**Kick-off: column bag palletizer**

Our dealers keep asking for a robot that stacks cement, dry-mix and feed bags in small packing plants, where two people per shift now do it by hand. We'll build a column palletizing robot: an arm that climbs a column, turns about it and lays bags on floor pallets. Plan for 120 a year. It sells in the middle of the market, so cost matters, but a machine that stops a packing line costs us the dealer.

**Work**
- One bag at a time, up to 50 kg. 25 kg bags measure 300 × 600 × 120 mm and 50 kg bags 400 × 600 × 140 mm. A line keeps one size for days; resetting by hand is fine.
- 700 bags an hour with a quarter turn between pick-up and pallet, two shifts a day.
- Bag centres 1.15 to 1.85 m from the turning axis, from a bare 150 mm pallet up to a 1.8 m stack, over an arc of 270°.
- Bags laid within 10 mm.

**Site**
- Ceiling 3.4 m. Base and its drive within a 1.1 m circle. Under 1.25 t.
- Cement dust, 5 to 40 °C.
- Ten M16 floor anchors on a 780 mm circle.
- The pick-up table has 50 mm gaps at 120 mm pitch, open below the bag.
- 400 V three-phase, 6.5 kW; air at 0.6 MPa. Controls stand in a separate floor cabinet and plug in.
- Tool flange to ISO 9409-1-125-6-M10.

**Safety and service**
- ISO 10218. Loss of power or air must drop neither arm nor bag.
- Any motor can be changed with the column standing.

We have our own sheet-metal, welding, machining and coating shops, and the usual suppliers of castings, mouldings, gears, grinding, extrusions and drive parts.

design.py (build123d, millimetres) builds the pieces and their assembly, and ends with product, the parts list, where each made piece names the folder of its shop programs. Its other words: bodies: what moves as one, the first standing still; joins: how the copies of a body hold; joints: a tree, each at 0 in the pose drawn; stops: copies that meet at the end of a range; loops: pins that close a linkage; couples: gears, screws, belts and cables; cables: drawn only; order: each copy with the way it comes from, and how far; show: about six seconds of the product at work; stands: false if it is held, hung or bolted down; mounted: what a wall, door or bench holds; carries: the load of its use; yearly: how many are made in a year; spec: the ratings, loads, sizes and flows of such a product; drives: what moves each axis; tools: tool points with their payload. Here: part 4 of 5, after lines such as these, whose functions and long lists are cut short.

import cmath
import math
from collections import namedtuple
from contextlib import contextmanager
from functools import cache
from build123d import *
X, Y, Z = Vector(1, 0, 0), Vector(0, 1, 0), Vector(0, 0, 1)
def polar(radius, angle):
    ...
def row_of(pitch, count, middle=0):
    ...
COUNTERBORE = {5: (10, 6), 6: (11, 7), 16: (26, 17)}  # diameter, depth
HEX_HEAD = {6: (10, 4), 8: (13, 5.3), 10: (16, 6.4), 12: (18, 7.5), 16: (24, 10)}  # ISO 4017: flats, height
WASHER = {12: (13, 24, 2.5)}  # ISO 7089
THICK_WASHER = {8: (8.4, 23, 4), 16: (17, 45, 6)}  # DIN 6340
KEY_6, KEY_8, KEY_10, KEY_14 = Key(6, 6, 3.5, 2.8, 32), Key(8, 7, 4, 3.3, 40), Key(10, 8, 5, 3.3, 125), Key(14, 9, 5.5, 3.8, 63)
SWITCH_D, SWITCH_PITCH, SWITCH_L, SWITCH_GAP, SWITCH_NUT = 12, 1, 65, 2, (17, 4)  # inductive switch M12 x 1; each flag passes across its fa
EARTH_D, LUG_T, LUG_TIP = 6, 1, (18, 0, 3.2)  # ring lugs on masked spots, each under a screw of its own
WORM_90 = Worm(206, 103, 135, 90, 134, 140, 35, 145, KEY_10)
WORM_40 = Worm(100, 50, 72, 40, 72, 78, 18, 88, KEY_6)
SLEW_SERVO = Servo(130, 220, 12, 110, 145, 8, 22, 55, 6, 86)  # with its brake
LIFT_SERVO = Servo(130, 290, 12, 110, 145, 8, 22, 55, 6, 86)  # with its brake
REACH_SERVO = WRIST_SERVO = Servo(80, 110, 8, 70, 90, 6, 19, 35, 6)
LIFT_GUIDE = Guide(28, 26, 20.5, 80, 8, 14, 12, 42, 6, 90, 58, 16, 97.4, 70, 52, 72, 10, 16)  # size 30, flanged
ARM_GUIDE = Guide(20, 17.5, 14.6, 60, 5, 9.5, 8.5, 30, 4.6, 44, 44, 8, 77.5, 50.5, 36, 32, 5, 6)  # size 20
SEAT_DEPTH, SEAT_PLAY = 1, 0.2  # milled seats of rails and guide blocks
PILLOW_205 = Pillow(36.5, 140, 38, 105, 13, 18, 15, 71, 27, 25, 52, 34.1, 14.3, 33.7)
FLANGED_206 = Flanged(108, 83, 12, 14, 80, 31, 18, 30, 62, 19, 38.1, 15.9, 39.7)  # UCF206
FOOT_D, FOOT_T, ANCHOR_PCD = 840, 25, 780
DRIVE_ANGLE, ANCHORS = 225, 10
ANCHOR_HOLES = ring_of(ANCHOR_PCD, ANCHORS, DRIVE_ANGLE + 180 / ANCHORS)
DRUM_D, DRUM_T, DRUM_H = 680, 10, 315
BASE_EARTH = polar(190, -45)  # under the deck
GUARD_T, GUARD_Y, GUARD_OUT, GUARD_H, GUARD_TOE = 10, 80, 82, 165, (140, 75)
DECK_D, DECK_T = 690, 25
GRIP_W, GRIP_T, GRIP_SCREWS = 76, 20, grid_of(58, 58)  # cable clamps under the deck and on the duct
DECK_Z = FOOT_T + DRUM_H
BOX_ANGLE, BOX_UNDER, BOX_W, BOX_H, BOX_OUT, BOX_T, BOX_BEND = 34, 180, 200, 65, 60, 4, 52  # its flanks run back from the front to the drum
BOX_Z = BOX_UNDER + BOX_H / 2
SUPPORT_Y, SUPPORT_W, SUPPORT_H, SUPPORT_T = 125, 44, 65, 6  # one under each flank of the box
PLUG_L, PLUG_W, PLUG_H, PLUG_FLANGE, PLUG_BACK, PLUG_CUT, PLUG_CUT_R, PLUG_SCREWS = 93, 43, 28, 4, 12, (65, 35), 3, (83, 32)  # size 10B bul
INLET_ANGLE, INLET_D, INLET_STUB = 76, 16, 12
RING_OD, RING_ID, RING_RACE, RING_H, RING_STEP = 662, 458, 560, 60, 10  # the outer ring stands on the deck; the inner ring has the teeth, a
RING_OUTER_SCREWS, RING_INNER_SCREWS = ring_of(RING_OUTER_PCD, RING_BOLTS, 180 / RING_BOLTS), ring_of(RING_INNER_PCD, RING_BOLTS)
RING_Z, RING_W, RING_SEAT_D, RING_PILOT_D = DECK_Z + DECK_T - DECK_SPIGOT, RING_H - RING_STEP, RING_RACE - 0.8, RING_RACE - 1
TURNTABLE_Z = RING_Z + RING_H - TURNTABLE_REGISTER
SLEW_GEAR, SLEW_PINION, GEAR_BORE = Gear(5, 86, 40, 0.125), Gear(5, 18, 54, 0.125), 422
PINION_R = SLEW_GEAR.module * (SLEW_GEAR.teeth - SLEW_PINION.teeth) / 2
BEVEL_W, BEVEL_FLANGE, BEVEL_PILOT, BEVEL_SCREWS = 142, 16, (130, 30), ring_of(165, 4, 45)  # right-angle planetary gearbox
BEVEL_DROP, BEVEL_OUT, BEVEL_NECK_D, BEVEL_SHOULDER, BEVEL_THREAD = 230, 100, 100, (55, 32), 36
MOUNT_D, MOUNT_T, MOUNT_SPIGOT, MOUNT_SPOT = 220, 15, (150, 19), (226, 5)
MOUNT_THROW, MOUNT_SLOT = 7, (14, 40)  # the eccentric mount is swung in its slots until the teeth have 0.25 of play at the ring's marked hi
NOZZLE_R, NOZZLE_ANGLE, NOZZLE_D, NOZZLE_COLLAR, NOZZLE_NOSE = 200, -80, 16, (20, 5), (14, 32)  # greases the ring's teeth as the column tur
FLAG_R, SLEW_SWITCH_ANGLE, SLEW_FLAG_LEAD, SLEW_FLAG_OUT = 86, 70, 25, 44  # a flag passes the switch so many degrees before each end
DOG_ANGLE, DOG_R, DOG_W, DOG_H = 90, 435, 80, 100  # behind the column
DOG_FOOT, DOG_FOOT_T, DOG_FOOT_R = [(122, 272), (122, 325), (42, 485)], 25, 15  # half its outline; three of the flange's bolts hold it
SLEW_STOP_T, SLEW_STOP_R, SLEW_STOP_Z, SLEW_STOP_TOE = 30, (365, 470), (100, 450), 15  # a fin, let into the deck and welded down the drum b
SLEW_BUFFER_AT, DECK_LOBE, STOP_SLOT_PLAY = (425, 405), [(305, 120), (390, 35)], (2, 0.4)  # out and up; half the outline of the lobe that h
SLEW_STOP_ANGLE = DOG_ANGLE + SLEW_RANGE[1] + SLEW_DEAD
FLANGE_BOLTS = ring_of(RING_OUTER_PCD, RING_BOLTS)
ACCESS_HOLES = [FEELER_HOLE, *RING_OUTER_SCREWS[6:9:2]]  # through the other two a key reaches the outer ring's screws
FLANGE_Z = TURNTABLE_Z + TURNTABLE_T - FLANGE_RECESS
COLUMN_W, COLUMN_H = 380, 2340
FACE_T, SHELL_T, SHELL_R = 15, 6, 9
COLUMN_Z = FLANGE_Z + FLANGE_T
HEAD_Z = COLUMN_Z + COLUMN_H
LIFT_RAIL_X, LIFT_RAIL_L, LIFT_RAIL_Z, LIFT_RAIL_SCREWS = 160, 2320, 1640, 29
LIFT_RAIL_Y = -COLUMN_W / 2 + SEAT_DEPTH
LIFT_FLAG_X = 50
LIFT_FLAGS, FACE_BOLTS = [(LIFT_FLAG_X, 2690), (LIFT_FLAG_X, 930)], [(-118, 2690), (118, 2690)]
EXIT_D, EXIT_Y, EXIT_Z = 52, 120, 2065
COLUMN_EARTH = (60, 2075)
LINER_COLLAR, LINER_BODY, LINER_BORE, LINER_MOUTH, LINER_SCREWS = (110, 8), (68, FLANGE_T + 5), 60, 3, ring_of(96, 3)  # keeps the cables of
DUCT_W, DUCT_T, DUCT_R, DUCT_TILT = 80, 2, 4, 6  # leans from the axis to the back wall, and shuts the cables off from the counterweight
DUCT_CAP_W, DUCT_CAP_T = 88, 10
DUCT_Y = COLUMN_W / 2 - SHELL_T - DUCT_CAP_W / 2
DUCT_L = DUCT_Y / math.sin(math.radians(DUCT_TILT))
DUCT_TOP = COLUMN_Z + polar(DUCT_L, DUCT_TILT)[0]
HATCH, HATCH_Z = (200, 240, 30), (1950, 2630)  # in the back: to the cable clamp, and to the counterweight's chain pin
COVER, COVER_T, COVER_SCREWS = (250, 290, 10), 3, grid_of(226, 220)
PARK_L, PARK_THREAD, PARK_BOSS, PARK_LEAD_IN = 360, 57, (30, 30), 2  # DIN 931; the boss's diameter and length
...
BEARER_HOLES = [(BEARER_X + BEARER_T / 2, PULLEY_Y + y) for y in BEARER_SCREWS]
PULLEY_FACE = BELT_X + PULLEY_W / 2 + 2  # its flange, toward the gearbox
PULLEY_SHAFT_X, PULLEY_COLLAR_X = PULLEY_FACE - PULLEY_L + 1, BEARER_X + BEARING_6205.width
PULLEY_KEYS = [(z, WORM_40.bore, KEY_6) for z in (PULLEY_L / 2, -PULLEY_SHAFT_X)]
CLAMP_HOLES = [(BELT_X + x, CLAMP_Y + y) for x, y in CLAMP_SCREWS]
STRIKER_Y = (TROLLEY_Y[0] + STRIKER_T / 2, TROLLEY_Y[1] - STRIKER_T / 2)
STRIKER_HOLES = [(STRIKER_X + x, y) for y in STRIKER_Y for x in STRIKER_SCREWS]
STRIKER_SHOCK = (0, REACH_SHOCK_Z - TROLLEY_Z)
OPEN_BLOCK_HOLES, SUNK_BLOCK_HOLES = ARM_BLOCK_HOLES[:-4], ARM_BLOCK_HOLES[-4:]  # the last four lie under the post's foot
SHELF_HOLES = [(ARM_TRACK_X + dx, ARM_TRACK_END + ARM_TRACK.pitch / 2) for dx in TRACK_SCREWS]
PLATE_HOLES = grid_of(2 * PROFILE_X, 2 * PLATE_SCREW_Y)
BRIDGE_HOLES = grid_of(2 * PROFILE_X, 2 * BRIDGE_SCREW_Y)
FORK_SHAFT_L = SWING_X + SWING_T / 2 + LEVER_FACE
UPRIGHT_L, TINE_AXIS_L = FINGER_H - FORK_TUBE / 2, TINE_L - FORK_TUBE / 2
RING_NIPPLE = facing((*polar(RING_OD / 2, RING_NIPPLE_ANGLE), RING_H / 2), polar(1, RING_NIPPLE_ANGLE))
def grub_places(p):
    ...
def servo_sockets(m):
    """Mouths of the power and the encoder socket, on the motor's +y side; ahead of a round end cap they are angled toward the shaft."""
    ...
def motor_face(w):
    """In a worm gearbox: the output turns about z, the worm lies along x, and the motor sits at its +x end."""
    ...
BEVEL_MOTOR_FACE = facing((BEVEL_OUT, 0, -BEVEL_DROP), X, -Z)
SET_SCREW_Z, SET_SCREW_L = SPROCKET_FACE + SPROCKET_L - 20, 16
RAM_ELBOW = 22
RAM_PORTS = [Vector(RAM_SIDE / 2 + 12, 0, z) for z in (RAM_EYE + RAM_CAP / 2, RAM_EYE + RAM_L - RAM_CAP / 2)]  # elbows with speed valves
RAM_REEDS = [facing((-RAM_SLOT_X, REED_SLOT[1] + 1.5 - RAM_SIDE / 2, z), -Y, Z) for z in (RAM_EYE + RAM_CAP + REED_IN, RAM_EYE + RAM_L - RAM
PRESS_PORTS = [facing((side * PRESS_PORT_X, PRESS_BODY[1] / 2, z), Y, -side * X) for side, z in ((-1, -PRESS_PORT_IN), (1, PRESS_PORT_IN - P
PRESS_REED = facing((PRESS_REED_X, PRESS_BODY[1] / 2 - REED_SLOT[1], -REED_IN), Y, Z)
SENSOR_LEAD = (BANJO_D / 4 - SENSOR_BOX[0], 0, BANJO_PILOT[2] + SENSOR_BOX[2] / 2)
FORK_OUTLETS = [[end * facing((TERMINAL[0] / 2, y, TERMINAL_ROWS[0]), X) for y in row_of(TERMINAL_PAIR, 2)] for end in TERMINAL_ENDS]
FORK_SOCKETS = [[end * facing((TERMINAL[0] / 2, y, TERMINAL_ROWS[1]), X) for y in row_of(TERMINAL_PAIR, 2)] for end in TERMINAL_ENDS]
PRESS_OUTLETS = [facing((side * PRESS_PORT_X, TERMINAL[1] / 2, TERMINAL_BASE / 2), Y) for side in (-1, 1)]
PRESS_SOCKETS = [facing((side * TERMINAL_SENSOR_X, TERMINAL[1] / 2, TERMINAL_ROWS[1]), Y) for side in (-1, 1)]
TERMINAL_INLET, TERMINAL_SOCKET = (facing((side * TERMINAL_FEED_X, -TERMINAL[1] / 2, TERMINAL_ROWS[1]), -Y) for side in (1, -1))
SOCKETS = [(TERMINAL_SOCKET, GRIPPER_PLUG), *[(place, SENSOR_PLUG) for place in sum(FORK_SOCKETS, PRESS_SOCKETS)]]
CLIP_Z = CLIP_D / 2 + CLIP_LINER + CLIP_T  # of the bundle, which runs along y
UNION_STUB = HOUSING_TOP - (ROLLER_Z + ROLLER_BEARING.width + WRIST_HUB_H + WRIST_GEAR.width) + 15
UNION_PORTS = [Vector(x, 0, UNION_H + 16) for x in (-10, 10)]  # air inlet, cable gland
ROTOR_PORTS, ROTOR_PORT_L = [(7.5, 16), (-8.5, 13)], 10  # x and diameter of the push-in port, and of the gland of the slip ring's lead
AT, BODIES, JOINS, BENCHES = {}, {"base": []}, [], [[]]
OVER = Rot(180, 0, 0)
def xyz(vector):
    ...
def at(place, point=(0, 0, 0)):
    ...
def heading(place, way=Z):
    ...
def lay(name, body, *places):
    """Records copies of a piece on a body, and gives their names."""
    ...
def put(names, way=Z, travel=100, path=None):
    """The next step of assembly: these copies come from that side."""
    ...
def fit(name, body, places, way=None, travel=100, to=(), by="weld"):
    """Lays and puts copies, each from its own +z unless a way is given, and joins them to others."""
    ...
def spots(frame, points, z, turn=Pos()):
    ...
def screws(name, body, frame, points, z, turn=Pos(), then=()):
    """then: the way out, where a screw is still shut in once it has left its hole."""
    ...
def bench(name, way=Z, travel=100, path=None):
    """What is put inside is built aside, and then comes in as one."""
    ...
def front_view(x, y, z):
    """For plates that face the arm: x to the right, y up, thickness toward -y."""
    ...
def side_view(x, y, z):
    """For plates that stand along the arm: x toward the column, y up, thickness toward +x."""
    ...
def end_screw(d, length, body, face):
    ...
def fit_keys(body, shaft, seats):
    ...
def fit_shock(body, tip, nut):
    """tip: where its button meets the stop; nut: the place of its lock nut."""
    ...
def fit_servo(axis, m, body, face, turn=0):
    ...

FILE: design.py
def worm_gearbox(axis, w, body, place, wheel):
    return lay(f"{axis} gearbox", body, place) + lay(f"{axis} worm", f"{axis.lower()} rotor", place * motor_face(w)) + lay(f"{axis} worm wheel", f"{axis.lower()} shaft", wheel)


def bearing_unit(name, p, body, shaft_body, place):
    return lay(name, body, place) + lay(f"{name} ring", shaft_body, place) + lay(f"{name} grub", shaft_body, *[place * grub for grub in grub_places(p)])


def ball_bearing(name, outer_body, inner_body, place):
    return lay(f"{name} outer ring", outer_body, place) + lay(f"{name} inner ring", inner_body, place)


def earth(body, place):
    fit("Earth lug", body, [place], travel=20)
    screws("Cap screw M6x10", body, place, [(0, 0)], LUG_T)


# ---------------------------------------------------------------- base
BOX = Rot(0, 0, BOX_ANGLE) * Pos(0, 0, BOX_UNDER)
BOX_SOCKETS = [BOX * place * OVER for place in PLUG_PLACES]
DRIVE = Rot(0, 0, DRIVE_ANGLE)
SLEW_BOX = DRIVE * Pos(PINION_R, 0, DECK_Z + MOUNT_SPOT[1] - MOUNT_T)
SLEW_MOTOR = SLEW_BOX * BEVEL_MOTOR_FACE
PINION = SLEW_BOX * Pos(0, 0, BEVEL_SHOULDER[1])
SLEW_SWITCH = Pos(*SLEW_SWITCH_XY, FLANGE_Z - SLEW_FLAG_OUT - HEX_HEAD[8][1] - SWITCH_GAP) * OVER
BASE_LUG = Pos(*BASE_EARTH, DECK_Z) * Rot(0, 0, 90) * OVER
DECK_GRIP = DRIVE * Pos(0, 0, DECK_Z - GRIP_T) * Rot(0, 0, -90)
NOZZLE = Pos(*NOZZLE_XY, DECK_Z - NOZZLE_COLLAR[1]) * Rot(0, 0, NOZZLE_ANGLE)
STOP = Rot(0, 0, SLEW_STOP_ANGLE) * front_view(0, SLEW_STOP_T / 2, 0)
RING = Pos(0, 0, RING_Z)
GUARD_ROOT, SUPPORT_ROOT = (math.sqrt((DRUM_D / 2) ** 2 - y ** 2) for y in (GUARD_Y, SUPPORT_Y))

with bench("base"):
    fit("Foot", "base", [Pos()])
    fit("Drum", "base", [Pos(0, 0, FOOT_T)], to=["Foot-1"])
    fit("Deck", "base", [Pos(0, 0, DECK_Z)], to=["Drum-1"])
    fit("Slew stop", "base", [STOP], heading(STOP, X), to=["Drum-1", "Deck-1"])
    fit("Box support", "base", [BOX * front_view(SUPPORT_ROOT, y, 0) for y in (-SUPPORT_Y, SUPPORT_Y + SUPPORT_T)], heading(BOX, X), to=["Drum-1"])
    fit("Box floor", "base", [BOX], heading(BOX, X), to=["Drum-1", "Box support-1", "Box support-2"])
    fit("Connector box", "base", [BOX * Pos(0, 0, BOX_T)], heading(BOX, X), 150, ["Drum-1", "Box floor-1"])
    fit("Box lid", "base", [BOX * Pos(0, 0, BOX_H - BOX_T)], heading(BOX, X), 150, ["Drum-1", "Connector box-1"])
    fit("Motor guard", "base", [DRIVE * front_view(GUARD_ROOT, y, FOOT_T) for y in (-GUARD_Y, GUARD_Y + GUARD_T)], heading(DRIVE, X), to=["Drum-1", "Foot-1"])
    for name, place in zip(("Power socket", "Signal socket"), BOX_SOCKETS):
        put(lay(name, "base", place), path=[-2 * PLUG_BACK * Z, 2 * BOX_OUT * heading(BOX, X)])
    screws("Cap screw M4x8", "base", BOX, PLUG_HOLES, -PLUG_FLANGE, OVER, then=[-PLUG_H * Z, 2 * BOX_OUT * heading(BOX, X)])
    fit("Air inlet", "base", [INLET])
    with bench("slew drive", -Z, 450):
        put(lay("Slew gearbox", "base", SLEW_BOX) + lay("Slew gearbox input", "slew rotor", SLEW_MOTOR) + lay("Slew gearbox output", "slew shaft", SLEW_BOX))
        fit("Eccentric mount", "base", [SLEW_BOX * Pos(0, -MOUNT_THROW)])
        screws("Cap screw M10x30", "base", SLEW_BOX, BEVEL_SCREWS, -BEVEL_FLANGE, OVER)
        fit("Slew pinion", "slew shaft", [PINION])
        end_screw(16, 30, "slew shaft", PINION * Pos(0, 0, SLEW_PINION.width))
    fit("Washer M12", "base", spots(Pos(), MOUNT_HOLES, SLEW_BOX.position.Z, OVER), travel=10)
    screws("Cap screw M12x35", "base", Pos(), MOUNT_HOLES, SLEW_BOX.position.Z - WASHER[12][2], OVER)
    fit("Grease nozzle", "base", [NOZZLE], -Z, DECK_Z + 80, ["Deck-1"], "press")
    fit("Grease nipple", "base", [NOZZLE * OVER], travel=DECK_Z + 20)
    fit("Switch", "base", [SLEW_SWITCH], Z)
    fit("Switch nut", "base", [Pos(*SLEW_SWITCH_XY, DECK_Z) * OVER], travel=DECK_Z + 20)
    earth("base", BASE_LUG)
    fit("Cable clamp", "base", [DECK_GRIP], -Z, DECK_Z + 20)
    screws("Cap screw M6x30", "base", DECK_GRIP, GRIP_SCREWS, 0, OVER)
    fit("Slew buffer", "base", [STOP * Pos(*SLEW_BUFFER_AT) * side for side in (OVER, Pos(0, 0, SLEW_STOP_T))], travel=20)
    with bench("slewing ring"):
        put(lay("Slewing ring outer", "base", RING) + lay("Slewing ring inner", "column", RING))
        fit("Turntable", "column", [Pos(0, 0, TURNTABLE_Z)])
        screws("Cap screw M16x50", "column", RING, RING_INNER_SCREWS, RING_STEP + COUNTERBORE[16][1], OVER)
    screws("Cap screw M16x55", "base", RING, RING_OUTER_SCREWS, RING_W - COUNTERBORE[16][1], then=[RING_H * Z])
    fit("Grease nipple", "base", [RING * RING_NIPPLE], travel=20)
for x, y in ANCHOR_HOLES:  # they are set in the floor from a template; the base is lowered over them, and each then gets its washer and nut
    put(lay("Floor anchor", "base", Pos(x, y)), path=[2 * FOOT_T * Z, (x / 2, y / 2, 0)])
fit_servo("Slew", SLEW_SERVO, "base", SLEW_MOTOR, 90)

# ---------------------------------------------------------------- column
FACE, FACE_BACK = front_view(0, -COLUMN_W / 2, 0), front_view(0, FACE_T - COLUMN_W / 2, COLUMN_Z)
DOG = Rot(0, 0, DOG_ANGLE - 90) * Pos(0, 0, COLUMN_Z)
SIDE = side_view(COLUMN_W / 2, 0, 0)
SIDES = [Pos(), Rot(0, 0, 180)]
HANGER = front_view(COLUMN_W / 2, HANGER_Y + HANGER_T, HANGER_Z)
DUCT = facing((0, 0, COLUMN_Z), X, (0, *polar(1, 90 - DUCT_TILT)))
LINER = Pos(0, 0, FLANGE_Z - LINER_COLLAR[1])
DUCT_GRIP = Pos(0, DUCT_Y, DUCT_TOP + DUCT_CAP_T) * Rot(0, 0, 90)
COVERS = [facing((0, COLUMN_W / 2, z), Y, -X) for z in HATCH_Z]

with bench("column"):
    walls = []
    for name, side in zip(("Far side", "Near side"), SIDES):
        wall = fit(name, "column", [front_view(0, COLUMN_W / 2, COLUMN_Z)], Z, to=walls)
        fit("Weight guide", "column", [Pos(0, WEIGHT_Y, COLUMN_Z + GUIDE_UP) * side * Pos(GUIDE_W / 2 - INSIDE_X, 0)], -Y, 200, wall)
        fit("Top lug", "column", [Pos(0, y, HEAD_Z - TOP_LUG[2]) * side * Pos(-INSIDE_X, 0) for y in TOP_LUG_Y], to=wall)
        fit("Lifting eye", "column", [Pos(0, EYE_Y) * side * Rot(0, 0, 180) * front_view(COLUMN_W / 2, EYE_T / 2, EYE_Z)], heading(side, -X), to=wall)
        walls += wall
    cap = fit("Duct cap", "column", [Pos(0, DUCT_Y, DUCT_TOP)], -Y, COLUMN_W, walls)
    duct = fit("Cable duct", "column", [DUCT], -Y, COLUMN_W, cap)
    with bench("face", -Y):
        face = fit("Column face", "column", [FACE_BACK], to=walls)
        fit("Parking boss", "column", spots(FACE_BACK, PARK_HOLES, 0, OVER), to=face)
    fit("Column flange", "column", [Pos(0, 0, FLANGE_Z)], -Z, to=walls + face + duct)  # the duct is stitched to it through its bore
    fit("Cable liner", "column", [LINER], -Z)
    screws("Cap screw M5x16", "column", LINER, LINER_SCREWS, 0, OVER)
    fit("Screw plug", "column", spots(Pos(), ACCESS_HOLES, COLUMN_Z), travel=20)
    fit("Lock nut M8", "column", spots(Pos(), SLEW_FLAGS, FLANGE_Z, OVER))
    screws("Hex bolt M8x60", "column", Pos(), SLEW_FLAGS, FLANGE_Z - SLEW_FLAG_OUT, OVER)  # their heads trip the slew switch
    fit("Cable clamp", "column", [DUCT_GRIP], travel=HEAD_Z - DUCT_TOP)
    screws("Cap screw M6x30", "column", DUCT_GRIP, GRIP_SCREWS, GRIP_T, then=[(HEAD_Z - DUCT_TOP) * Z])
    fit("Lift rail", "column", [facing((side * LIFT_RAIL_X, LIFT_RAIL_Y, LIFT_RAIL_Z), -Y, Z) for side in (-1, 1)])
    screws("Cap screw M8x25", "column", FACE, LIFT_RAIL_HOLES, LIFT_GUIDE.height - LIFT_GUIDE.sink - SEAT_DEPTH)
    screws("Hex bolt M8x16", "column", FACE, LIFT_FLAGS, 0)  # their heads trip the lift switch
    screws("Hex bolt M8x16", "column", FACE, FACE_BOLTS, 0)  # they only close two holes by which the column was held for milling
    fit("Lift block", "carriage", [facing((x, LIFT_RAIL_Y, CARRIAGE_Z + z), -Y, Z) for x, z in LIFT_BLOCKS], Z, 2150)
    fit("Grommet", "column", spots(SIDE, [(EXIT_Y, EXIT_Z)], 0), travel=20)
    fit("Track hanger", "column", [HANGER], X)
    screws("Cap screw M6x12", "column", SIDE, HANGER_HOLES, HANGER_T)
    earth("column", SIDE * Pos(*COLUMN_EARTH) * Rot(0, 0, 90))
with bench("dog"):
    fit("Dog foot", "column", [DOG])
    fit("Slew dog", "column", [DOG * Pos(0, DOG_R)], -Z, to=["Dog foot-1"])
screws("Hex bolt M16x70", "column", DOG, DOG_BOLTS, DOG_FOOT_T)
screws("Hex bolt M16x45", "column", DOG, [bolt for bolt in FLANGE_BOLTS if min(math.dist(bolt, other) for other in DOG_BOLTS) > 1], 0)

# ---------------------------------------------------------------- carriage, counterweight and lift drive
CARRIAGE = front_view(0, CARRIAGE_Y, CARRIAGE_Z)
OUTRIGGER = front_view(CARRIAGE_W / 2, CARRIAGE_Y - CARRIAGE_T + OUTRIGGER_T, OUTRIGGER_Z)
LIFT_SWITCH = front_view(LIFT_FLAG_X, -COLUMN_W / 2 - HEX_HEAD[8][1] - SWITCH_GAP, LIFT_SWITCH_Z)
STOP_LUGS = [facing((side * STOP_X, CARRIAGE_Y, CARRIAGE_Z + up * STOP_LUG_Z), up * Z, Y) for up in (-1, 1) for side in (-1, 1)]

LIFT_STOP_FACES = 2 * [COLUMN_Z - LIFT_RANGE[0]] + 2 * [HEAD_Z - LIFT_RANGE[1]]
WEIGHT = Pos(0, WEIGHT_Y, WEIGHT_TOP)
LIFT_AXIS = side_view(0, SPROCKET_Y, SPROCKET_Z)
SPROCKET = LIFT_AXIS * Rot(0, 0, CHAIN_RUN % 1 * 360 / SPROCKET_TEETH)
LIFT_BOX = LIFT_AXIS * Pos(0, 0, LIFT_BOX_X)
LIFT_MOTOR = LIFT_BOX * motor_face(WORM_90)
RISER = side_view(RISER_X, SPROCKET_Y, HEAD_Z + TOP_T)

with bench("carriage", -Y):
    fit("Carriage plate", "carriage", [CARRIAGE])
    fit("Outrigger", "carriage", [OUTRIGGER], X, to=["Carriage plate-1"])
    fit("Stop lug", "carriage", STOP_LUGS, Y, to=["Carriage plate-1"])
    for lug, face in zip(STOP_LUGS, LIFT_STOP_FACES):
        fit_shock("carriage", lug * Pos(STOP_LUG_HOLE, 0, abs(face - lug.position.Z)), lug * Pos(STOP_LUG_HOLE, 0) * Rot(0, 0, 90) * OVER)
    fit("Switch", "carriage", [LIFT_SWITCH])
    fit("Switch nut", "carriage", [CARRIAGE * Pos(LIFT_FLAG_X, LIFT_SWITCH_Z - CARRIAGE_Z, CARRIAGE_T)], travel=20)
    earth("carriage", OUTRIGGER * Pos(*CARRIAGE_EARTH, OUTRIGGER_T) * Rot(0, 0, 90))
    fit("Chain anchor", "carriage", [Pos(0, CHAIN_Y, CHAIN_START_Z - ANCHOR_PIN_Z)])
    screws("Cap screw M10x35", "carriage", AT["Chain anchor"][0], ANCHOR_HOLES_X, ANCHOR_FOOT)
screws("Hex bolt M10x35", "carriage", CARRIAGE, LIFT_BLOCK_HOLES, CARRIAGE_T)

with bench("counterweight", travel=650):
    level = -WEIGHT_H
    for name, thick in [("Weight slab", SLAB_T), ("Weight shoe", SHOE_T), *[("Weight slab", SLAB_T)] * (SLABS - 2), ("Weight shoe", SHOE_T), ("Weight slab", SLAB_T), ("Chain anchor", ANCHOR_FOOT)]:
        fit(name, "weight", [WEIGHT * Pos(0, 0, level)])
        level += thick
    fit("Tie rod", "weight", spots(WEIGHT, ANCHOR_HOLES_X, (TIE_ROD_L + ANCHOR_FOOT - WEIGHT_H) / 2), travel=TIE_ROD_L)
    fit("Lock nut M10", "weight", spots(WEIGHT, ANCHOR_HOLES_X, ANCHOR_FOOT) + spots(WEIGHT, ANCHOR_HOLES_X, -WEIGHT_H, OVER), travel=20)

with bench("head"):
    fit("Top plate", "column", [Pos(0, 0, HEAD_Z)])
    fit("Bearing riser", "column", [RISER], Z, to=["Top plate-1"])
    fit("Riser rib", "column", [front_view(RISER_X + RISER_T, SPROCKET_Y - RISER_W / 2 + RIB_T, HEAD_Z + TOP_T)], X, to=["Top plate-1", "Bearing riser-1"])
    with bench("lift drive", path=[-LIFT_SHAFT[-1][1] * X, RISER_H * Z]):
        put(worm_gearbox("Lift", WORM_90, "column", LIFT_BOX, SPROCKET * Pos(0, 0, LIFT_BOX_X)))
        with bench("sprocket shaft", X, 150):
            fit("Sprocket shaft", "lift shaft", [SPROCKET * Pos(0, 0, LIFT_SHAFT_X)])
            fit_keys("lift shaft", AT["Sprocket shaft"][0], LIFT_KEYS)
        end_screw(16, 30, "lift shaft", SPROCKET * Pos(0, 0, LIFT_BOX_X - WORM_90.hollow / 2) * OVER)
        fit("Sprocket", "lift shaft", [SPROCKET], travel=170)
        fit("Set screw", "lift shaft", [SPROCKET * facing((SPROCKET_BORE / 2 - KEY_14.seat + KEY_14.height + SET_SCREW_L, 0, SET_SCREW_Z), X)], travel=30)
    screws("Hex bolt M10x35", "column", Pos(), LIFT_BOX_HOLES, HEAD_Z, OVER)  # the two inside the column are reached through the upper hatch
    put(bearing_unit("Outboard bearing", FLANGED_206, "column", "lift shaft", RISER * Pos(0, WORM_90.base, RISER_T)), X)
    screws("Hex bolt M10x25", "column", RISER, RISER_HOLES, RISER_T + FLANGED_206.foot)  # drawn tight where the shaft puts the bearing
    fit("Cable gland", "column", spots(Pos(), GLAND_AT, HEAD_Z + TOP_T), travel=20)
screws("Hex bolt M10x35", "column", Pos(), TOP_HOLES, HEAD_Z + TOP_T)
fit_servo("Lift", LIFT_SERVO, "column", LIFT_MOTOR, 90)
BENCHES[-1].append({"put": lay("Lift chain", "column", LIFT_AXIS), "in_place": "threaded"})
fit("Nut M16", "column", spots(Pos(), PARK_STOW, COLUMN_Z), travel=20)
fit("Parking bolt", "column", spots(Pos(), PARK_STOW, COLUMN_Z - PARK_STOW_DEPTH + PARK_L), travel=PARK_THREAD)
fit("Hatch cover", "column", COVERS)
for cover in COVERS:
    screws("Cap screw M6x10", "column", cover, COVER_SCREWS, COVER_T)

# ---------------------------------------------------------------- arm, trolley and wrist
ROOT = front_view(0, ARM_ROOT + ROOT_T, ARM_Z)
TRAY = Pos(TRAY_X, TRAY_FROM, ARM_Z - BEAM_H / 2)
ARM_RAIL_Z = ARM_TOP - SEAT_DEPTH
REACH_BOX = facing((0, PULLEY_Y, PULLEY_Z), -X, Z)
REACH_MOTOR = REACH_BOX * motor_face(WORM_40)
PULLEY = facing((0, PULLEY_Y, PULLEY_Z), X, -Z)
BEARER = side_view(BEARER_X, PULLEY_Y, PULLEY_Z)
IDLER = side_view(BELT_X, IDLER_Y, IDLER_Z)
AXLE_HALF = CHEEK_GAP / 2 + CHEEK_T
TROLLEY = Pos(0, WRIST_Y)
WRIST = TROLLEY * Rot(0, 0, WRIST_ANGLE)
PLANET = TROLLEY * Pos(0, WRIST_OFFSET, HOUSING_TOP)
PLANET_OUT = PLANET * Rot(0, 0, 90 + 180 / WRIST_PINION.teeth + (90 - WRIST_ANGLE) * WRIST_GEAR.teeth / WRIST_PINION.teeth)
WRIST_MOTOR = PLANET * Pos(0, 0, PLANET_L)
STRIKERS = [TROLLEY * facing((STRIKER_X, y - way * STRIKER_T / 2, TROLLEY_Z), way * Y, -way * X) for y, way in zip(STRIKER_Y, (-1, 1))]
REACH_STOP_FACES = [ARM_TIP + BEAM_W + REACH_RANGE[1], WEB_FRONT + REACH_RANGE[0]]
POST = TROLLEY * Pos(*POST_AT, TROLLEY_TOP)
REACH_SWITCH = TROLLEY * Pos(*TROLLEY_SWITCH, REACH_FLAG_TOP + SWITCH_GAP)
REACH_FLAG_Y = [WRIST_Y + TROLLEY_SWITCH[1] - end + side * (REACH_FLAG_LEAD - REACH_FLAG[1] / 2) for end, side in zip(REACH_RANGE, (-1, 1))]
CLAMP_CAP_Z = PULLEY_Z - PULLEY_R + BELT_LAND

with bench("arm", -Y):  # beams and gussets are bevelled and welded right through to the root plate, and the toes of the welds are ground
    fit("Root plate", "carriage", [ROOT])
    for name, side in (("Near beam", 1), ("Far beam", -1)):
        fit(name, "carriage", [Pos(side * BEAM_X, ARM_ROOT, ARM_Z) * Rot(0, 0, -90)], -Y, to=["Root plate-1"])
        fit("Root gusset", "carriage", [facing((side * BEAM_X - GUSSET_T / 2, ARM_ROOT, ARM_Z - BEAM_H / 2), -Z, -Y)], -Z, to=["Root plate-1", f"{name}-1"])
    fit("Crosspiece", "carriage", [Pos(0, ARM_TIP + BEAM_W / 2, ARM_Z)], -Y, to=["Near beam-1", "Far beam-1"])
    fit("Tray", "carriage", [TRAY], X, to=["Near beam-1"])
    fit("Reach flag", "carriage", [Pos(BEAM_X - (BEAM_W + REACH_FLAG[0]) / 2, y, REACH_FLAG_TOP) for y in REACH_FLAG_Y], to=["Near beam-1"])
    fit("Gearbox seat", "carriage", [Pos(0, 0, SEAT_Z)], to=["Root plate-1"])
    fit("Seat web", "carriage", [side_view(x, ARM_ROOT, SEAT_Z) for x in (SEAT_X[0], SEAT_X[1] - WEB_T)], -Z, to=["Root plate-1", "Gearbox seat-1"])
    fit("Anvil", "carriage", [Pos(sum(SEAT_X) / 2, WEB_FRONT + ANVIL_T / 2, SEAT_Z)], -Y, to=["Gearbox seat-1", "Seat web-1", "Seat web-2"])
    fit("Idler cheek", "carriage", [side_view(BELT_X + x, CHEEK_Y, ARM_TOP) for x in (-AXLE_HALF, CHEEK_GAP / 2)], Z, to=["Crosspiece-1"])
    fit("Dowel", "carriage", spots(ROOT, ROOT_DOWELS, -ROOT_DOWEL_OUT), Y, to=["Root plate-1"], by="press")
    fit("Arm rail", "carriage", [Pos(side * BEAM_X, ARM_RAIL_Y, ARM_RAIL_Z) * Rot(0, 0, 90) for side in (-1, 1)])
    screws("Cap screw M5x16", "carriage", Pos(), [(side * BEAM_X, y) for side in (-1, 1) for y in ARM_RAIL_HOLES], ARM_RAIL_Z + ARM_GUIDE.height - ARM_GUIDE.sink)
    screws("Hex bolt M8x16", "carriage", front_view(0, SEAT_FRONT, SEAT_Z), [(x, SEAT_T / 2) for x in SEAT_BOLT_X], 0)
    for y in TROLLEY_BLOCKS:
        put(lay("Arm block", "trolley", *spots(TROLLEY, [(-BEAM_X, y), (BEAM_X, y)], ARM_RAIL_Z, Rot(0, 0, 90))), path=[(ARM_ROOT - ARM_GUIDE.long - WRIST_Y - y) * Y, 100 * Z])

    with bench("trolley", travel=260):
        fit("Trolley plate", "trolley", [TROLLEY * Pos(0, 0, TROLLEY_Z)])
        fit("Dowel", "trolley", spots(TROLLEY, HOUSING_DOWELS, TROLLEY_Z), to=["Trolley plate-1"], by="press")
        put(lay("Wrist bearing outer ring", "trolley", TROLLEY * Pos(0, 0, ROLLER_Z)) + lay("Wrist bearing inner ring", "gripper", WRIST * Pos(0, 0, ROLLER_Z)), -Z)
        screws("Cap screw M5x25", "trolley", TROLLEY, ROLLER_OUTER, ROLLER_Z + ROLLER_SINK, OVER)
        fit("Striker", "trolley", STRIKERS, -Z)
        screws("Cap screw M10x30", "trolley", TROLLEY, STRIKER_HOLES, TROLLEY_TOP)
        for striker, face, nut in zip(STRIKERS, REACH_STOP_FACES, (Pos(0, 0, STRIKER_T), OVER)):
            fit_shock("trolley", striker * Pos(*STRIKER_SHOCK, abs(face - striker.position.Y)), striker * Pos(*STRIKER_SHOCK) * nut)
        fit("Switch", "trolley", [REACH_SWITCH])
        fit("Switch nut", "trolley", [TROLLEY * Pos(*TROLLEY_SWITCH, TROLLEY_TOP)], travel=20)
        earth("trolley", TROLLEY * Pos(*TROLLEY_EARTH, TROLLEY_TOP) * Rot(0, 0, 90))
        fit("Spindle", "gripper", [WRIST * Pos(0, 0, TOOL_Z)], -Z, 220)
        fit("Wrist gear", "gripper", [WRIST * Pos(0, 0, ROLLER_Z + ROLLER_BEARING.width)])
        screws("Cap screw M5x70", "gripper", AT["Wrist gear"][0], ROLLER_INNER, WRIST_HUB_H + WRIST_GEAR.width - COUNTERBORE[5][1])
        with bench("wrist drive"):
            fit("Wrist housing", "trolley", [TROLLEY * Pos(0, 0, TROLLEY_TOP)])
            put(lay("Wrist gearbox", "trolley", PLANET) + lay("Wrist gearbox input", "wrist rotor", WRIST_MOTOR) + lay("Wrist gearbox output", "wrist shaft", PLANET_OUT))
            screws("Cap screw M6x20", "trolley", PLANET, PLANET_SCREWS, -HOUSING_ROOF, OVER)
            fit("Wrist pinion", "wrist shaft", [PLANET_OUT * Pos(0, 0, -PLANET_SHOULDER) * OVER])
            end_screw(8, 16, "wrist shaft", AT["Wrist pinion"][0] * Pos(0, 0, SMALL_HUB_H + WRIST_PINION.width))
        screws("Cap screw M6x65", "trolley", TROLLEY, HOUSING_SCREWS, HOUSING_TOP)
        put(lay("Rotary union", "trolley", TROLLEY * Pos(0, 0, HOUSING_TOP)) + lay("Rotary union rotor", "gripper", WRIST * Pos(0, 0, HOUSING_TOP)), travel=UNION_STUB + ROTOR_PORT_L + 5)
        screws("Cap screw M5x16", "trolley", TROLLEY, UNION_SCREWS, HOUSING_TOP + UNION_FLANGE_T)
        fit_servo("Wrist", WRIST_SERVO, "trolley", WRIST_MOTOR)
    screws("Cap screw M5x16", "trolley", TROLLEY, OPEN_BLOCK_HOLES, TROLLEY_TOP, then=[400 * Z])
    screws("Cap screw M5x10", "trolley", TROLLEY, SUNK_BLOCK_HOLES, TROLLEY_TOP - COUNTERBORE[5][1], then=[400 * Z])
    with bench("post", travel=400):
        fit("Post foot", "trolley", [POST])
        fit("Post", "trolley", [POST * facing((0, 0, POST_FOOT_T), Y, Z)], Z, to=["Post foot-1"])
        fit("Shelf", "trolley", [TROLLEY * Pos(0, 0, SHELF_TOP - SHELF_T)], to=["Post-1"])
    screws("Hex bolt M8x16", "trolley", POST, POST_SCREWS, POST_FOOT_T, then=[400 * Z])

    with bench("reach drive"):
        put(worm_gearbox("Reach", WORM_40, "carriage", REACH_BOX, PULLEY))
        with bench("pulley shaft", -X):
            fit("Pulley shaft", "reach shaft", [PULLEY * Pos(0, 0, PULLEY_SHAFT_X)])
            fit_keys("reach shaft", AT["Pulley shaft"][0], PULLEY_KEYS)
        end_screw(8, 16, "reach shaft", PULLEY * Pos(0, 0, WORM_40.hollow / 2))
        put(ball_bearing("Pulley bearing", "carriage", "reach shaft", PULLEY * Pos(0, 0, BEARER_X)), -X)
        JOINS.append(["Pulley bearing inner ring-1", "Pulley shaft-1", "press"])
        fit("Pulley bearer", "carriage", [BEARER], -X)
        screws("Cap screw M6x50", "carriage", BEARER, REACH_BOX_SCREWS, COUNTERBORE[6][1], OVER)
        fit("Pulley", "reach shaft", [PULLEY * Pos(0, 0, BELT_X) * OVER], -X)
        end_screw(8, 16, "reach shaft", PULLEY * Pos(0, 0, PULLEY_FACE - PULLEY_L) * OVER)
        fit_servo("Reach", REACH_SERVO, "carriage", REACH_MOTOR, 180)
    screws("Cap screw M10x45", "carriage", Pos(), BEARER_HOLES, SEAT_Z, OVER)
    fit("Clamp block", "trolley", [TROLLEY * Pos(BELT_X, CLAMP_Y, TROLLEY_TOP)])
    with bench("idler"):
        fit("Idler", "idler", [IDLER])
        for side in (IDLER, IDLER * OVER):
            put(ball_bearing("Idler bearing", "idler", "carriage", side * Pos(0, 0, SPACER_L / 2)), heading(side), 20)
            if side is IDLER:
                fit("Idler spacer", "carriage", [IDLER * Pos(0, 0, -SPACER_L / 2)], -X, 30)
        fit("Idler spacer", "carriage", [side * Pos(0, 0, CHEEK_GAP / 2 - SPACER_L) for side in (IDLER, IDLER * OVER)], travel=10)
        JOINS += [[f"Idler bearing outer ring-{k}", "Idler-1", "press"] for k in (1, 2)]
    BENCHES[-1].append({"put": lay("Belt", "carriage", facing((BELT_X, PULLEY_Y, PULLEY_Z), -X, -Y)), "in_place": "threaded"})
    fit("Washer M12", "carriage", [side * Pos(0, 0, AXLE_HALF) for side in (IDLER, IDLER * OVER)], travel=10)
    screws("Hex bolt M12x90", "carriage", IDLER, [(0, 0)], AXLE_HALF + WASHER[12][2])
    fit("Jack screw", "carriage", [facing((x, IDLER_Y + AXLE_D / 2 + JACK_L, IDLER_Z), Y) for x in row_of(CHEEK_GAP + CHEEK_T, 2, BELT_X)], travel=JACK_L + 2)
    fit("Lock nut M12", "carriage", [IDLER * OVER * Pos(0, 0, AXLE_HALF + WASHER[12][2])], travel=30)
    put(lay("Clamp cap", "trolley", TROLLEY * Pos(BELT_X, CLAMP_Y, CLAMP_CAP_Z)), path=[8 * Z, -60 * X, 100 * Z])
    screws("Cap screw M6x35", "trolley", TROLLEY, CLAMP_HOLES, CLAMP_CAP_Z + CLAMP_CAP)
for x, y in ROOT_BOLTS:
    screws("Hex bolt M16x45", "carriage", ROOT, [(x, y)], ROOT_T, then=[2.5 * y * Z, 3 * x * X])
    fit("Shim", "carriage", [ROOT * Pos(x, y, -SHIM_T) * Rot(0, 0, 180 * (x < 0))], math.copysign(1, x) * X, 300)

# ---------------------------------------------------------------- gripper
HALVES = {"far fork": WRIST, "near fork": WRIST * Rot(0, 0, 180)}  # each with a fork at its +y, and that fork's cylinder at its +x
RAM = facing((RAM_X, RAM_PIVOT_Y, PROFILE_Z), (0, *polar(1, RAM_TILT)), X)
PIVOT = side_view(0, PIVOT_Y, PIVOT_Z)
PIVOT_FOOT = side_view(PLATE_W / 2, RAM_PIVOT_Y, PROFILE_Z)
BAR_Y = PIVOT_Y + SWING_LEG[0] - FORK_TUBE / 2
FINGER_TOP = PIVOT_Z - BAR_DROP[0] + FORK_TUBE / 2
PILLOWS = [facing((side * PROFILE_X, PIVOT_Y, PROFILE_UNDER), -Z, side * Y) for side in (-1, 1)]
PILLOW_BOLTS = [(x, 0) for x in row_of(PILLOW_205.bolts, 2)]
FOOT_BOLTS = [(-FOOT_PLATE_SCREW_X, 0), (FOOT_PLATE_SCREW_X, 0)]
PRESS = WRIST * Pos(0, 0, PROFILE_UNDER - PLATE_T)
VALVES = WRIST * Pos(0, TERMINAL_Y, TOOL_Z)
CLIPS = [WRIST * Pos(0, 0, TOOL_Z) * place for place in CLIP_PLACES]

with bench("gripper", -Z):
    for half in HALVES.values():
        profile = fit("Profile", "gripper", [half * facing((PROFILE_X, 0, PROFILE_Z), Y, X)], Z)
        nuts = [facing((PROFILE_X, y, PROFILE_TOP - SLOT_LIP), Z, Y) for y in row_of(2 * PLATE_SCREW_Y, 2)]
        nuts += [facing((PROFILE_X, y, PROFILE_UNDER + SLOT_LIP), -Z, Y) for y in row_of(2 * BRIDGE_SCREW_Y, 2) + row_of(PILLOW_205.bolts, 2, -PIVOT_Y) + row_of(PILLOW_205.bolts, 2, PIVOT_Y)]
        nuts += spots(PIVOT_FOOT, FOOT_BOLTS, -SLOT_LIP)
        fit("Slot nut", "gripper", [half * nut for nut in nuts], heading(half, Y), PROFILE_L)
        fit("Profile cap", "gripper", [half * facing((PROFILE_X, end * PROFILE_L / 2, PROFILE_Z), end * Y, X) for end in (-1, 1)], travel=20, to=profile, by="press")
    fit("Gripper plate", "gripper", [WRIST * Pos(0, 0, PROFILE_TOP)])
    fit("Centring ring", "gripper", [WRIST * Pos(0, 0, TOOL_Z - CENTRING_SEAT)], to=["Gripper plate-1"], by="press")
    fit("Dowel", "gripper", spots(WRIST, [TOOL_DOWEL], PROFILE_TOP), to=["Gripper plate-1"], by="press")
    screws("Cap screw M8x25", "gripper", WRIST, PLATE_HOLES, TOOL_Z)
    fit("Valve terminal", "gripper", [VALVES])
    screws("Cap screw M5x30", "gripper", VALVES, TERMINAL_SCREWS, TERMINAL_BASE)
    fit("Sensor plug", "gripper", [VALVES * place for place, size in SOCKETS if size == SENSOR_PLUG], travel=10)
    for clip in CLIPS:
        put(lay("P-clip band", "gripper", clip) + lay("P-clip liner", "gripper", clip), travel=30)
        screws("Cap screw M5x10", "gripper", clip, [(CLIP_SCREW_X, 0)], 2 * CLIP_T + CLIP_GAP)
    for fork, half in HALVES.items():
        with bench(f"{fork} shaft", -Z):
            shaft = fit("Fork shaft", fork, [half * PIVOT * Pos(0, 0, LEVER_FACE - FORK_SHAFT_L)])
            for side, pillow in zip((-1, 1), PILLOWS):
                put(bearing_unit("Pillow block", PILLOW_205, "gripper", fork, half * pillow), heading(half, side * X), 130)
        for pillow in PILLOWS:
            fit("Thick washer M8", "gripper", spots(half * pillow, PILLOW_BOLTS, PILLOW_205.foot), travel=10)
            screws("Cap screw M8x30", "gripper", half * pillow, PILLOW_BOLTS, PILLOW_205.foot + THICK_WASHER[8][2])
        for name, side, x, turn in (("Swing arm", -1, SWING_X, 0), ("Swing arm", 1, SWING_X, 0), ("Lever", 1, LEVER_FACE - SWING_T / 2, LEVER_ANGLE)):
            arm = fit(name, fork, [half * PIVOT * Pos(0, 0, side * x - SWING_T / 2) * Rot(0, 0, turn)], heading(half, side * X), 70)
            fit("Locking sleeve", fork, [half * facing((side * (x - SWING_T / 2), PIVOT_Y, PIVOT_Z), side * X, Y)], travel=70, to=arm + shaft, by="clamp")
    for fork, half in HALVES.items():
        with bench(f"{fork} fingers", -Z, 250):
            bars = fit("Fork bar", fork, [half * Pos(0, BAR_Y, PIVOT_Z - drop) for drop in BAR_DROP])
            for bar, drop in zip(bars, BAR_DROP):
                fit("Bar bush", fork, [half * facing((x, BAR_Y - FORK_TUBE / 2, PIVOT_Z - drop), Y) for x in (-SWING_X, SWING_X)], travel=25, to=[bar])
            places = [half * facing((x, BAR_Y - FORK_TUBE, FINGER_TOP), X, -Z) for x in row_of(FINGER_PITCH, FINGERS)]
            uprights = fit("Upright", fork, places, heading(half, -Y), to=bars)
            tines = fit("Tine", fork, [place * Pos(UPRIGHT_L, 0) * Rot(0, 0, -90) for place in places], heading(half, -Y))
            JOINS += [[*pair, "weld"] for pair in zip(uprights, tines)]
        for drop, out, bolt in zip(BAR_DROP, (SWING_KNEE[0], SWING_LEG[1]), ("Hex bolt M8x60", "Hex bolt M8x55")):
            screws(bolt, fork, half * facing((0, PIVOT_Y + out, PIVOT_Z - drop), Y, X), [(-SWING_X, 0), (SWING_X, 0)], 0)
            fit("Lock nut M8", fork, [half * facing((x, BAR_Y - FORK_TUBE / 2, PIVOT_Z - drop), -Y, X) for x in (-SWING_X, SWING_X)], travel=25)
        with bench(f"{fork} pivot", heading(half, X)):
            foot = fit("Pivot foot", "gripper", [half * PIVOT_FOOT])
            fit("Pivot post", "gripper", [half * PIVOT_FOOT * Pos(0, 0, FOOT_PLATE[2])], to=foot)
        screws("Cap screw M8x20", "gripper", half * PIVOT_FOOT, FOOT_BOLTS, FOOT_PLATE[2])
        rear, front = half * side_view(RAM_X, RAM_PIVOT_Y, PROFILE_Z), half * side_view(RAM_X, *RAM_PIN)
        barrel = lay("Fork cylinder", f"{fork} barrel", half * RAM) + lay("Fork cylinder switch", f"{fork} barrel", *[half * RAM * reed for reed in RAM_REEDS])
        put(barrel + lay("Fork cylinder rod", f"{fork} rod", half * RAM) + lay("Eye ball", "gripper", rear) + lay("Eye ball", fork, front), heading(rear))
        screws("Hex bolt M16x40", "gripper", rear, [(0, 0)], EYE_BALL_W / 2)
        screws("Hex bolt M16x40", fork, front, [(0, 0)], EYE_BALL_W / 2)
screws("Cap screw M10x25", "gripper", WRIST, TOOL_SCREWS, PROFILE_TOP, OVER, then=[-110 * Z, heading(WRIST, 700 * X)])
fit("Gripper plug", "gripper", [VALVES * TERMINAL_SOCKET], travel=10)

with bench("press", path=[-60 * Z, heading(WRIST, 700 * X)]):
    put(lay("Press cylinder", "gripper", PRESS) + lay("Press cylinder rods", "press", PRESS) + lay("Press cylinder switch", "gripper", PRESS * PRESS_REED))
    for name, port in zip(("Press check valve", "Press sensor"), PRESS_PORTS):
        fit(name, "gripper", [PRESS * port], travel=10)
    fit("Bridge", "gripper", [PRESS])
    screws("Cap screw M8x25", "gripper", PRESS, PRESS_SCREWS, PLATE_T)
    fit("Press plate", "press", [WRIST * Pos(0, 0, PRESS_Z - PRESS_T) * Rot(0, 0, 90)], -Z)
    screws("Button screw M8x12", "press", WRIST, PRESS_FOOT_SCREWS, PRESS_Z - PRESS_T, OVER)
for side in (-1, 1):
    screws("Cap screw M8x25", "gripper", PRESS, [(x, y) for x, y in BRIDGE_HOLES if x * side > 0], 0, OVER, then=[-20 * Z, heading(WRIST, 500 * side * X)])


# ---------------------------------------------------------------- cable chains
def halve(test, low, high):
    """Where between low and high the test stops being true."""
    for _ in range(26):
        middle = (low + high) / 2
        low, high = (middle, high) if test(middle) else (low, middle)
    return low


@cache
def track_headings(t, run, rise):
    """The heading of each link of a chain whose moving pin is at (run, rise) from its fixed one."""
    def pins(straight):
        first, second = complex(straight, t.radius), complex(run + TRACK_LEAD, rise - t.radius)
        turn, between = abs(cmath.phase(second - first)), abs(second - first)

        def point(s):
            s -= straight
            if s < turn * t.radius:
                return first - 1j * t.radius * cmath.exp(1j * max(s, 0) / t.radius) + min(s, 0)
            if s < turn * t.radius + between:
                return first + (s - turn * t.radius - 1j * t.radius) * cmath.exp(1j * turn)
            s -= between
            return second - 1j * t.radius * cmath.exp(1j * min(s / t.radius, math.pi)) - max(s - math.pi * t.radius, 0)

        along = [0]
        for _ in range(t.links):
            s, last = along[-1], point(along[-1])
            for _ in range(5):  # on until the chord is one pitch
                s += t.pitch - abs(point(s) - last)
            along.append(s)
        return [point(s) for s in along], along[-1] > straight + math.pi * t.radius + between + TRACK_LEAD

    points = pins(halve(lambda straight: pins(straight)[1], max(run, 0), t.links * t.pitch))[0]
    return [abs(math.degrees(cmath.phase(b - a))) for a, b in zip(points, points[1:])]


def track_turns(name, lift=0, reach=0):
    """The angle at each pin, with the lift and the reach moved so far."""
    t, run, rise = {"lift track": (LIFT_TRACK, LIFT_TRACK_TOP - LIFT_TRACK_END - lift, 2 * LIFT_TRACK.radius),
                    "arm track": (ARM_TRACK, ARM_TRACK_START - WRIST_Y - ARM_TRACK_END + reach, ARM_TRACK_TOP - ARM_TRACK_Z)}[name]
    headings = track_headings(t, run, rise)
    return [b - a for a, b in zip([0] + headings, headings)]


def lay_track(name, t, start, fixed, moving, last_turn):
    """Lays a chain link by link from its fixed pin, and gives the body and the place of each link."""
    links, place = [(fixed, start * Pos(-t.pitch, 0))], start
    for k, turn in enumerate(track_turns(name)):
        place = place * Rot(0, 0, turn)
        links.append((f"{name} {k + 1}" if k >= t.resting else fixed, place))
        place = place * Pos(t.pitch, 0)
    links.append((moving, place * Rot(0, 0, 180 - sum(track_turns(name)))))
    title = name.capitalize()
    steps = [lay(f"{title} end", fixed, links[0][1]), *[lay(f"{title} link", body, place) for body, place in links[1:-1]], lay(f"{title} end", moving, links[-1][1] * last_turn)]
    steps.append([copy for body, place in links[1:] for copy in lay(f"{title} pins", body, place)])
    BENCHES[-1] += [{"put": names, "in_place": "threaded"} for names in steps]
    JOINS.extend([pins, *link, "press"] for pins, link in zip(steps[-1], steps[1:-1]))  # the pins snap into their links
    return links


LIFT_LINKS = lay_track("lift track", LIFT_TRACK, facing((LIFT_TRACK_X, LIFT_TRACK_BACK, LIFT_TRACK_TOP), -X, -Z), "column", "carriage", Pos())
screws("Cap screw M6x12", "column", HANGER, HANGER_TRACK_HOLES, 0, OVER)
fit("Outrigger pad", "carriage", [OUTRIGGER * Pos(0, 0, OUTRIGGER_T)])
screws("Cap screw M6x25", "carriage", OUTRIGGER, OUTRIGGER_HOLES, OUTRIGGER_T + PAD_T)
ARM_LINKS = lay_track("arm track", ARM_TRACK, facing((ARM_TRACK_X, ARM_TRACK_START, ARM_TRACK_Z), -X, -Y), "carriage", "trolley", OVER)
screws("Cap screw M6x12", "carriage", TRAY, TRAY_HOLES, 0, OVER)
screws("Cap screw M6x12", "trolley", TROLLEY, SHELF_HOLES, SHELF_TOP - SHELF_T, OVER)


# ================================================================ cables and hoses
Lead = namedtuple("Lead", "d finish across up socket")  # across, up: its place in the bundle
POWER, ENCODER, SIGNAL, AIR, EARTH = "black rubber", "dark grey rubber", "grey rubber", "blue plastic", "#7fa62e plastic"
LINES = {
    "slew power": Lead(13, POWER, -14, -19, (0, -20)), "slew encoder": Lead(8, ENCODER, 0, -19, (1, -24)), "slew switch": Lead(5, SIGNAL, 12, -19, (1, -16)),
    "lift power": Lead(13, POWER, -8, 19, (0, 20)), "lift encoder": Lead(8, ENCODER, 8, 19, (1, 24)),
    "reach power": Lead(8, POWER, -16.5, 5.5, (0, 6)), "reach encoder": Lead(7, ENCODER, -5.5, 5.5, (1, 16)), "lift switch": Lead(5, SIGNAL, 5.5, 5.5, (1, 8)),
    "wrist power": Lead(8, POWER, -16.5, -5.5, (0, -6)), "wrist encoder": Lead(7, ENCODER, -5.5, -5.5, (1, -8)), "air": Lead(10, AIR, 5.5, -5.5, None),
    "valves": Lead(9, SIGNAL, 16.5, -5.5, (1, -1)), "reach switch": Lead(5, SIGNAL, 16.5, 5.5, (1, 4)),
}


def via(body, frame, point, way):
    return [body, xyz(at(frame, point)), xyz(heading(frame, Vector(way).normalized()))]


def through(line, stations):
    """The line's points in a bundle that passes each station along the station's z."""
    return [via(body, place, (line.across, line.up, 0), Z) for body, place in stations]


def station(body, point, way, across):
    way, across = Vector(way).normalized(), Vector(across)
    return body, facing(point, way, across - way * across.dot(way))


def track_stations(t, links):
    return [(body, place * facing((t.pitch / 2, 0, 0), X, -Z)) for body, place in links]


def plug(body, face, m, k):
    return via(body, face * servo_sockets(m)[k], (0, 0, 0), -Z)


def from_socket(line):
    """From the back of a socket in the box's floor, through the window into the drum."""
    socket, along = BOX_SOCKETS[line.socket[0]], -line.socket[1]
    return [via("base", socket, (0, along, -PLUG_BACK), (-1, 0, -1)), via("base", socket, (-50, along, -BOX_H / 2), -X)]


INTO_DRUM = [station("base", (*polar(180, BOX_ANGLE), BOX_Z), polar(-1, BOX_ANGLE), polar(1, BOX_ANGLE + 90))]
# All leads are torsion cables for 180 degrees a metre. They are clamped under the deck and on the duct's cap, laid without twist at the middle
# of the slew's range, and twist 110 degrees a metre at most over the 1.5 m between; here they twist under the liner only
UP_THE_COLUMN = [*[("base", DECK_GRIP * Pos(0, 0, z)) for z in (-10, GRIP_T + DECK_T)], station("column", (0, 0, FLANGE_Z), Z, Y),
                 *[station("column", at(DUCT, (along, 0)), heading(DUCT, X), Y) for along in (100, DUCT_L - 100)], *[("column", DUCT_GRIP * Pos(0, 0, z)) for z in (-DUCT_CAP_T, GRIP_T + 5)]]
TO_THE_CARRIAGE = [station("column", (70, EXIT_Y, EXIT_Z - 85), (0.5, 0, 1), Y), station("column", (COLUMN_W / 2 - 15, EXIT_Y, EXIT_Z), X, Y), station("column", (COLUMN_W / 2 + 10, EXIT_Y, EXIT_Z), X, Y),
                   station("column", (280, 85, EXIT_Z + 35), (1, -1, 0), (1, 1, 0)), *track_stations(LIFT_TRACK, LIFT_LINKS), station("carriage", (300, -262, 1135), (-0.5, -1, 0), (1, -0.5, 0))]
TO_THE_TROLLEY = [station("carriage", (255, -300, 1060), -Z, X), station("carriage", (ARM_TRACK_X, -300, 930), -Z, X), *track_stations(ARM_TRACK, ARM_LINKS)]
LIFT_GLANDS = [[via("column", Pos(x, y), (0, 0, z), Z) for z in (HEAD_Z - 300, HEAD_Z - 10, HEAD_Z + TOP_T + 30)] for x, y in GLAND_AT]
SLEW_FACE, LIFT_FACE, REACH_FACE = (AT[f"{axis} motor"][0] for axis in ("Slew", "Lift", "Reach"))
UNION = TROLLEY * Pos(0, 0, HOUSING_TOP)


def trolley_turn(x, y, z):
    """From the end of the arm's cable chain, round toward the wrist."""
    return via("trolley", TROLLEY, (x, y, z), -X)


ENDS = {  # how many legs of the bundle a line follows, and its own way from there
    "slew power": (1, [via("base", DRIVE, (0, 90, 200), X), via("base", DRIVE, (PINION_R, 90, 180), X), plug("base", SLEW_FACE, SLEW_SERVO, 0)]),
    "slew encoder": (1, [via("base", DRIVE, (0, 105, 220), X), via("base", DRIVE, (PINION_R, 105, 180), X), plug("base", SLEW_FACE, SLEW_SERVO, 1)]),
    "slew switch": (1, [via("base", Pos(), (70, 85, 215), (-1, -0.1, 0.8)), via("base", SLEW_SWITCH, (0, 0, SWITCH_L), -Z)]),
    "lift power": (2, [*LIFT_GLANDS[0], plug("column", LIFT_FACE, LIFT_SERVO, 0)]),
    "lift encoder": (2, [*LIFT_GLANDS[1], plug("column", LIFT_FACE, LIFT_SERVO, 1)]),
    "reach power": (3, [via("carriage", Pos(), (200, -325, 1140), -X), plug("carriage", REACH_FACE, REACH_SERVO, 0)]),
    "reach encoder": (3, [via("carriage", Pos(), (200, -335, 1160), -X), plug("carriage", REACH_FACE, REACH_SERVO, 1)]),
    "lift switch": (3, [via("carriage", Pos(), (220, -320, 1090), (-1, 0, -1)), via("carriage", Pos(), (85, -305, LIFT_SWITCH_Z), -X), via("carriage", LIFT_SWITCH, (0, 0, SWITCH_L), -Z)]),
    "wrist power": (4, [trolley_turn(120, 225, 1215), plug("trolley", WRIST_MOTOR, WRIST_SERVO, 0)]),
    "wrist encoder": (4, [trolley_turn(120, 235, 1235), plug("trolley", WRIST_MOTOR, WRIST_SERVO, 1)]),
    "air": (4, [trolley_turn(150, 240, 1180), via("trolley", TROLLEY, (70, 150, 1185), -Y), via("trolley", TROLLEY, (40, 5, 1185), (-1, -0.6, 0)), via("trolley", UNION, UNION_PORTS[0], -Z)]),
    "valves": (4, [trolley_turn(160, 250, 1165), via("trolley", TROLLEY, (85, 150, 1165), -Y), via("trolley", TROLLEY, (50, 10, 1165), (-1, -0.6, 0)), via("trolley", UNION, UNION_PORTS[1], -Z)]),
    "reach switch": (4, [via("trolley", TROLLEY, (215, 215, 1130), (-1, 0, -1)), via("trolley", TROLLEY, (110, 150, 1070), -Y), via("trolley", REACH_SWITCH, (0, 0, SWITCH_L), -Z)]),
}
CABLES = []
for name, line in LINES.items():
    legs, end = ENDS[name]
    start = from_socket(line) if line.socket else [via("base", INLET, (0, 0, -INLET_STUB), -Z)]
    bundle = sum([INTO_DRUM if line.socket else [], UP_THE_COLUMN, TO_THE_CARRIAGE, TO_THE_TROLLEY][:legs], [])
    CABLES.append({"d": line.d, "finish": line.finish, "through": [*start, *through(line, bundle), *end]})

BOND = Lead(4, EARTH, 0, 0, (0, 0))
STUDS = list(zip(("base", "column", "carriage", "trolley"), AT["Earth lug"]))
BOND_LEGS = [  # from the power socket's earth contact to the base, and on across each bearing and guide
    [*through(BOND, INTO_DRUM), via("base", Pos(), (115, 20, 250), (0, -1, 0.7))],
    [via("base", Pos(), (110, -60, 300), (-1, 1, -1.5)), via("base", Pos(), (40, -18, 260), (-1, 0.5, 0)), *through(BOND, UP_THE_COLUMN + TO_THE_CARRIAGE[:3]), via("column", Pos(), (225, 90, 2135), (-0.5, -1, 0))],
    [via("column", Pos(), (240, 65, 2140), X), *through(BOND, TO_THE_CARRIAGE[4:])],
    [via("carriage", Pos(), (248, -280, 1105), -Y), *through(BOND, TO_THE_TROLLEY), via("trolley", TROLLEY, (190, 240, 1090), (-1, 0, -2))],
]
starts = [from_socket(BOND), *[[via(*stud, LUG_TIP, X)] for stud in STUDS]]
CABLES += [{"d": BOND.d, "finish": BOND.finish, "through": [*start, *leg, via(*stud, LUG_TIP, -X)]} for start, leg, stud in zip(starts, BOND_LEGS, STUDS)]

FLANGE = WRIST * Pos(0, 0, TOOL_Z)


def run(d, finish, *points):
    CABLES.append({"d": d, "finish": finish, "through": list(points)})


def leaving(socket, length):
    """The start of a hose or lead at the valve terminal."""
    return via("gripper", VALVES * socket, (0, 0, length), Z)


# One hose and one lead come down the spindle from the union's rotor; with the two pulled from the valve terminal, the gripper comes off at its flange.
for name, (x, _), angle, socket, length in zip(("air", "valves"), ROTOR_PORTS, SPINDLE_PORTS, (TERMINAL_INLET, TERMINAL_SOCKET), (FITTING[1], GRIPPER_PLUG.length)):
    port = FLANGE * Rot(0, 0, angle) * Pos(0, 0, SPINDLE_PORT_Z)
    run(LINES[name].d, LINES[name].finish, via("gripper", WRIST, (x, 0, HOUSING_TOP - UNION_STUB - ROTOR_PORT_L), -Z), via("gripper", port, (abs(x), 0, 40), -Z),
        via("gripper", port, (abs(x) + 40, 0, 0), X), via("gripper", VALVES * socket, (0, 0, length), -Z))
for (fork, half), clip, outlets, sockets in zip(HALVES.items(), CLIPS, FORK_OUTLETS, FORK_SOCKETS):
    for side, outlet, socket, port, reed in zip((1, -1), outlets, sockets, RAM_PORTS, RAM_REEDS):
        elbow, switch = at(RAM, port - RAM_ELBOW * Y), at(RAM * reed)
        run(8, AIR, leaving(outlet, FITTING[1]), *[via("gripper", clip, (side * 4, y, CLIP_Z), Y) for y in row_of(CLIP_WIDE, 2)],
            via("gripper", half, (elbow.X - 45, elbow.Y, elbow.Z + 35), X), via(f"{fork} barrel", half * RAM, port - RAM_ELBOW * Y, Y))
        run(3, SIGNAL, leaving(socket, SENSOR_PLUG.length), *[via("gripper", clip, (side * 1.6, y, CLIP_Z + 5.7), Y) for y in row_of(CLIP_WIDE, 2)],
            via("gripper", half, (switch.X - 20, switch.Y, switch.Z + 25), X), via(f"{fork} barrel", half * RAM * reed, (0, 0, REED[2]), -Z))


def under_the_plate(x):
    """Round the edge of the gripper plate, and back over the far fork's shaft."""
    return [via("gripper", WRIST, (x, PLATE_Y[1] + 45, PROFILE_Z + 10), -Z), via("gripper", PRESS, (x, PLATE_Y[1] + 10, 10), -Y), via("gripper", PRESS, (x, PIVOT_Y, 10), -Y)]


for outlet, port in zip(PRESS_OUTLETS, PRESS_PORTS):
    run(8, AIR, leaving(outlet, FITTING[1]), *under_the_plate(port.position.X), via("gripper", PRESS * port, (0, 0, BANJO_L), -Z))
for socket, end, tip in zip(PRESS_SOCKETS, (PRESS_REED, PRESS_PORTS[1]), ((0, 0, REED[2]), SENSOR_LEAD)):
    run(3, SIGNAL, leaving(socket, SENSOR_PLUG.length), *under_the_plate(socket.position.X), via("gripper", PRESS * end, tip, -Z))
run(4, AIR, via("gripper", PRESS * PRESS_PORTS[1], BANJO_PILOT, Y), via("gripper", PRESS * PRESS_PORTS[0], BANJO_PILOT, -Y))  # the air that lifts the press opens the check valve
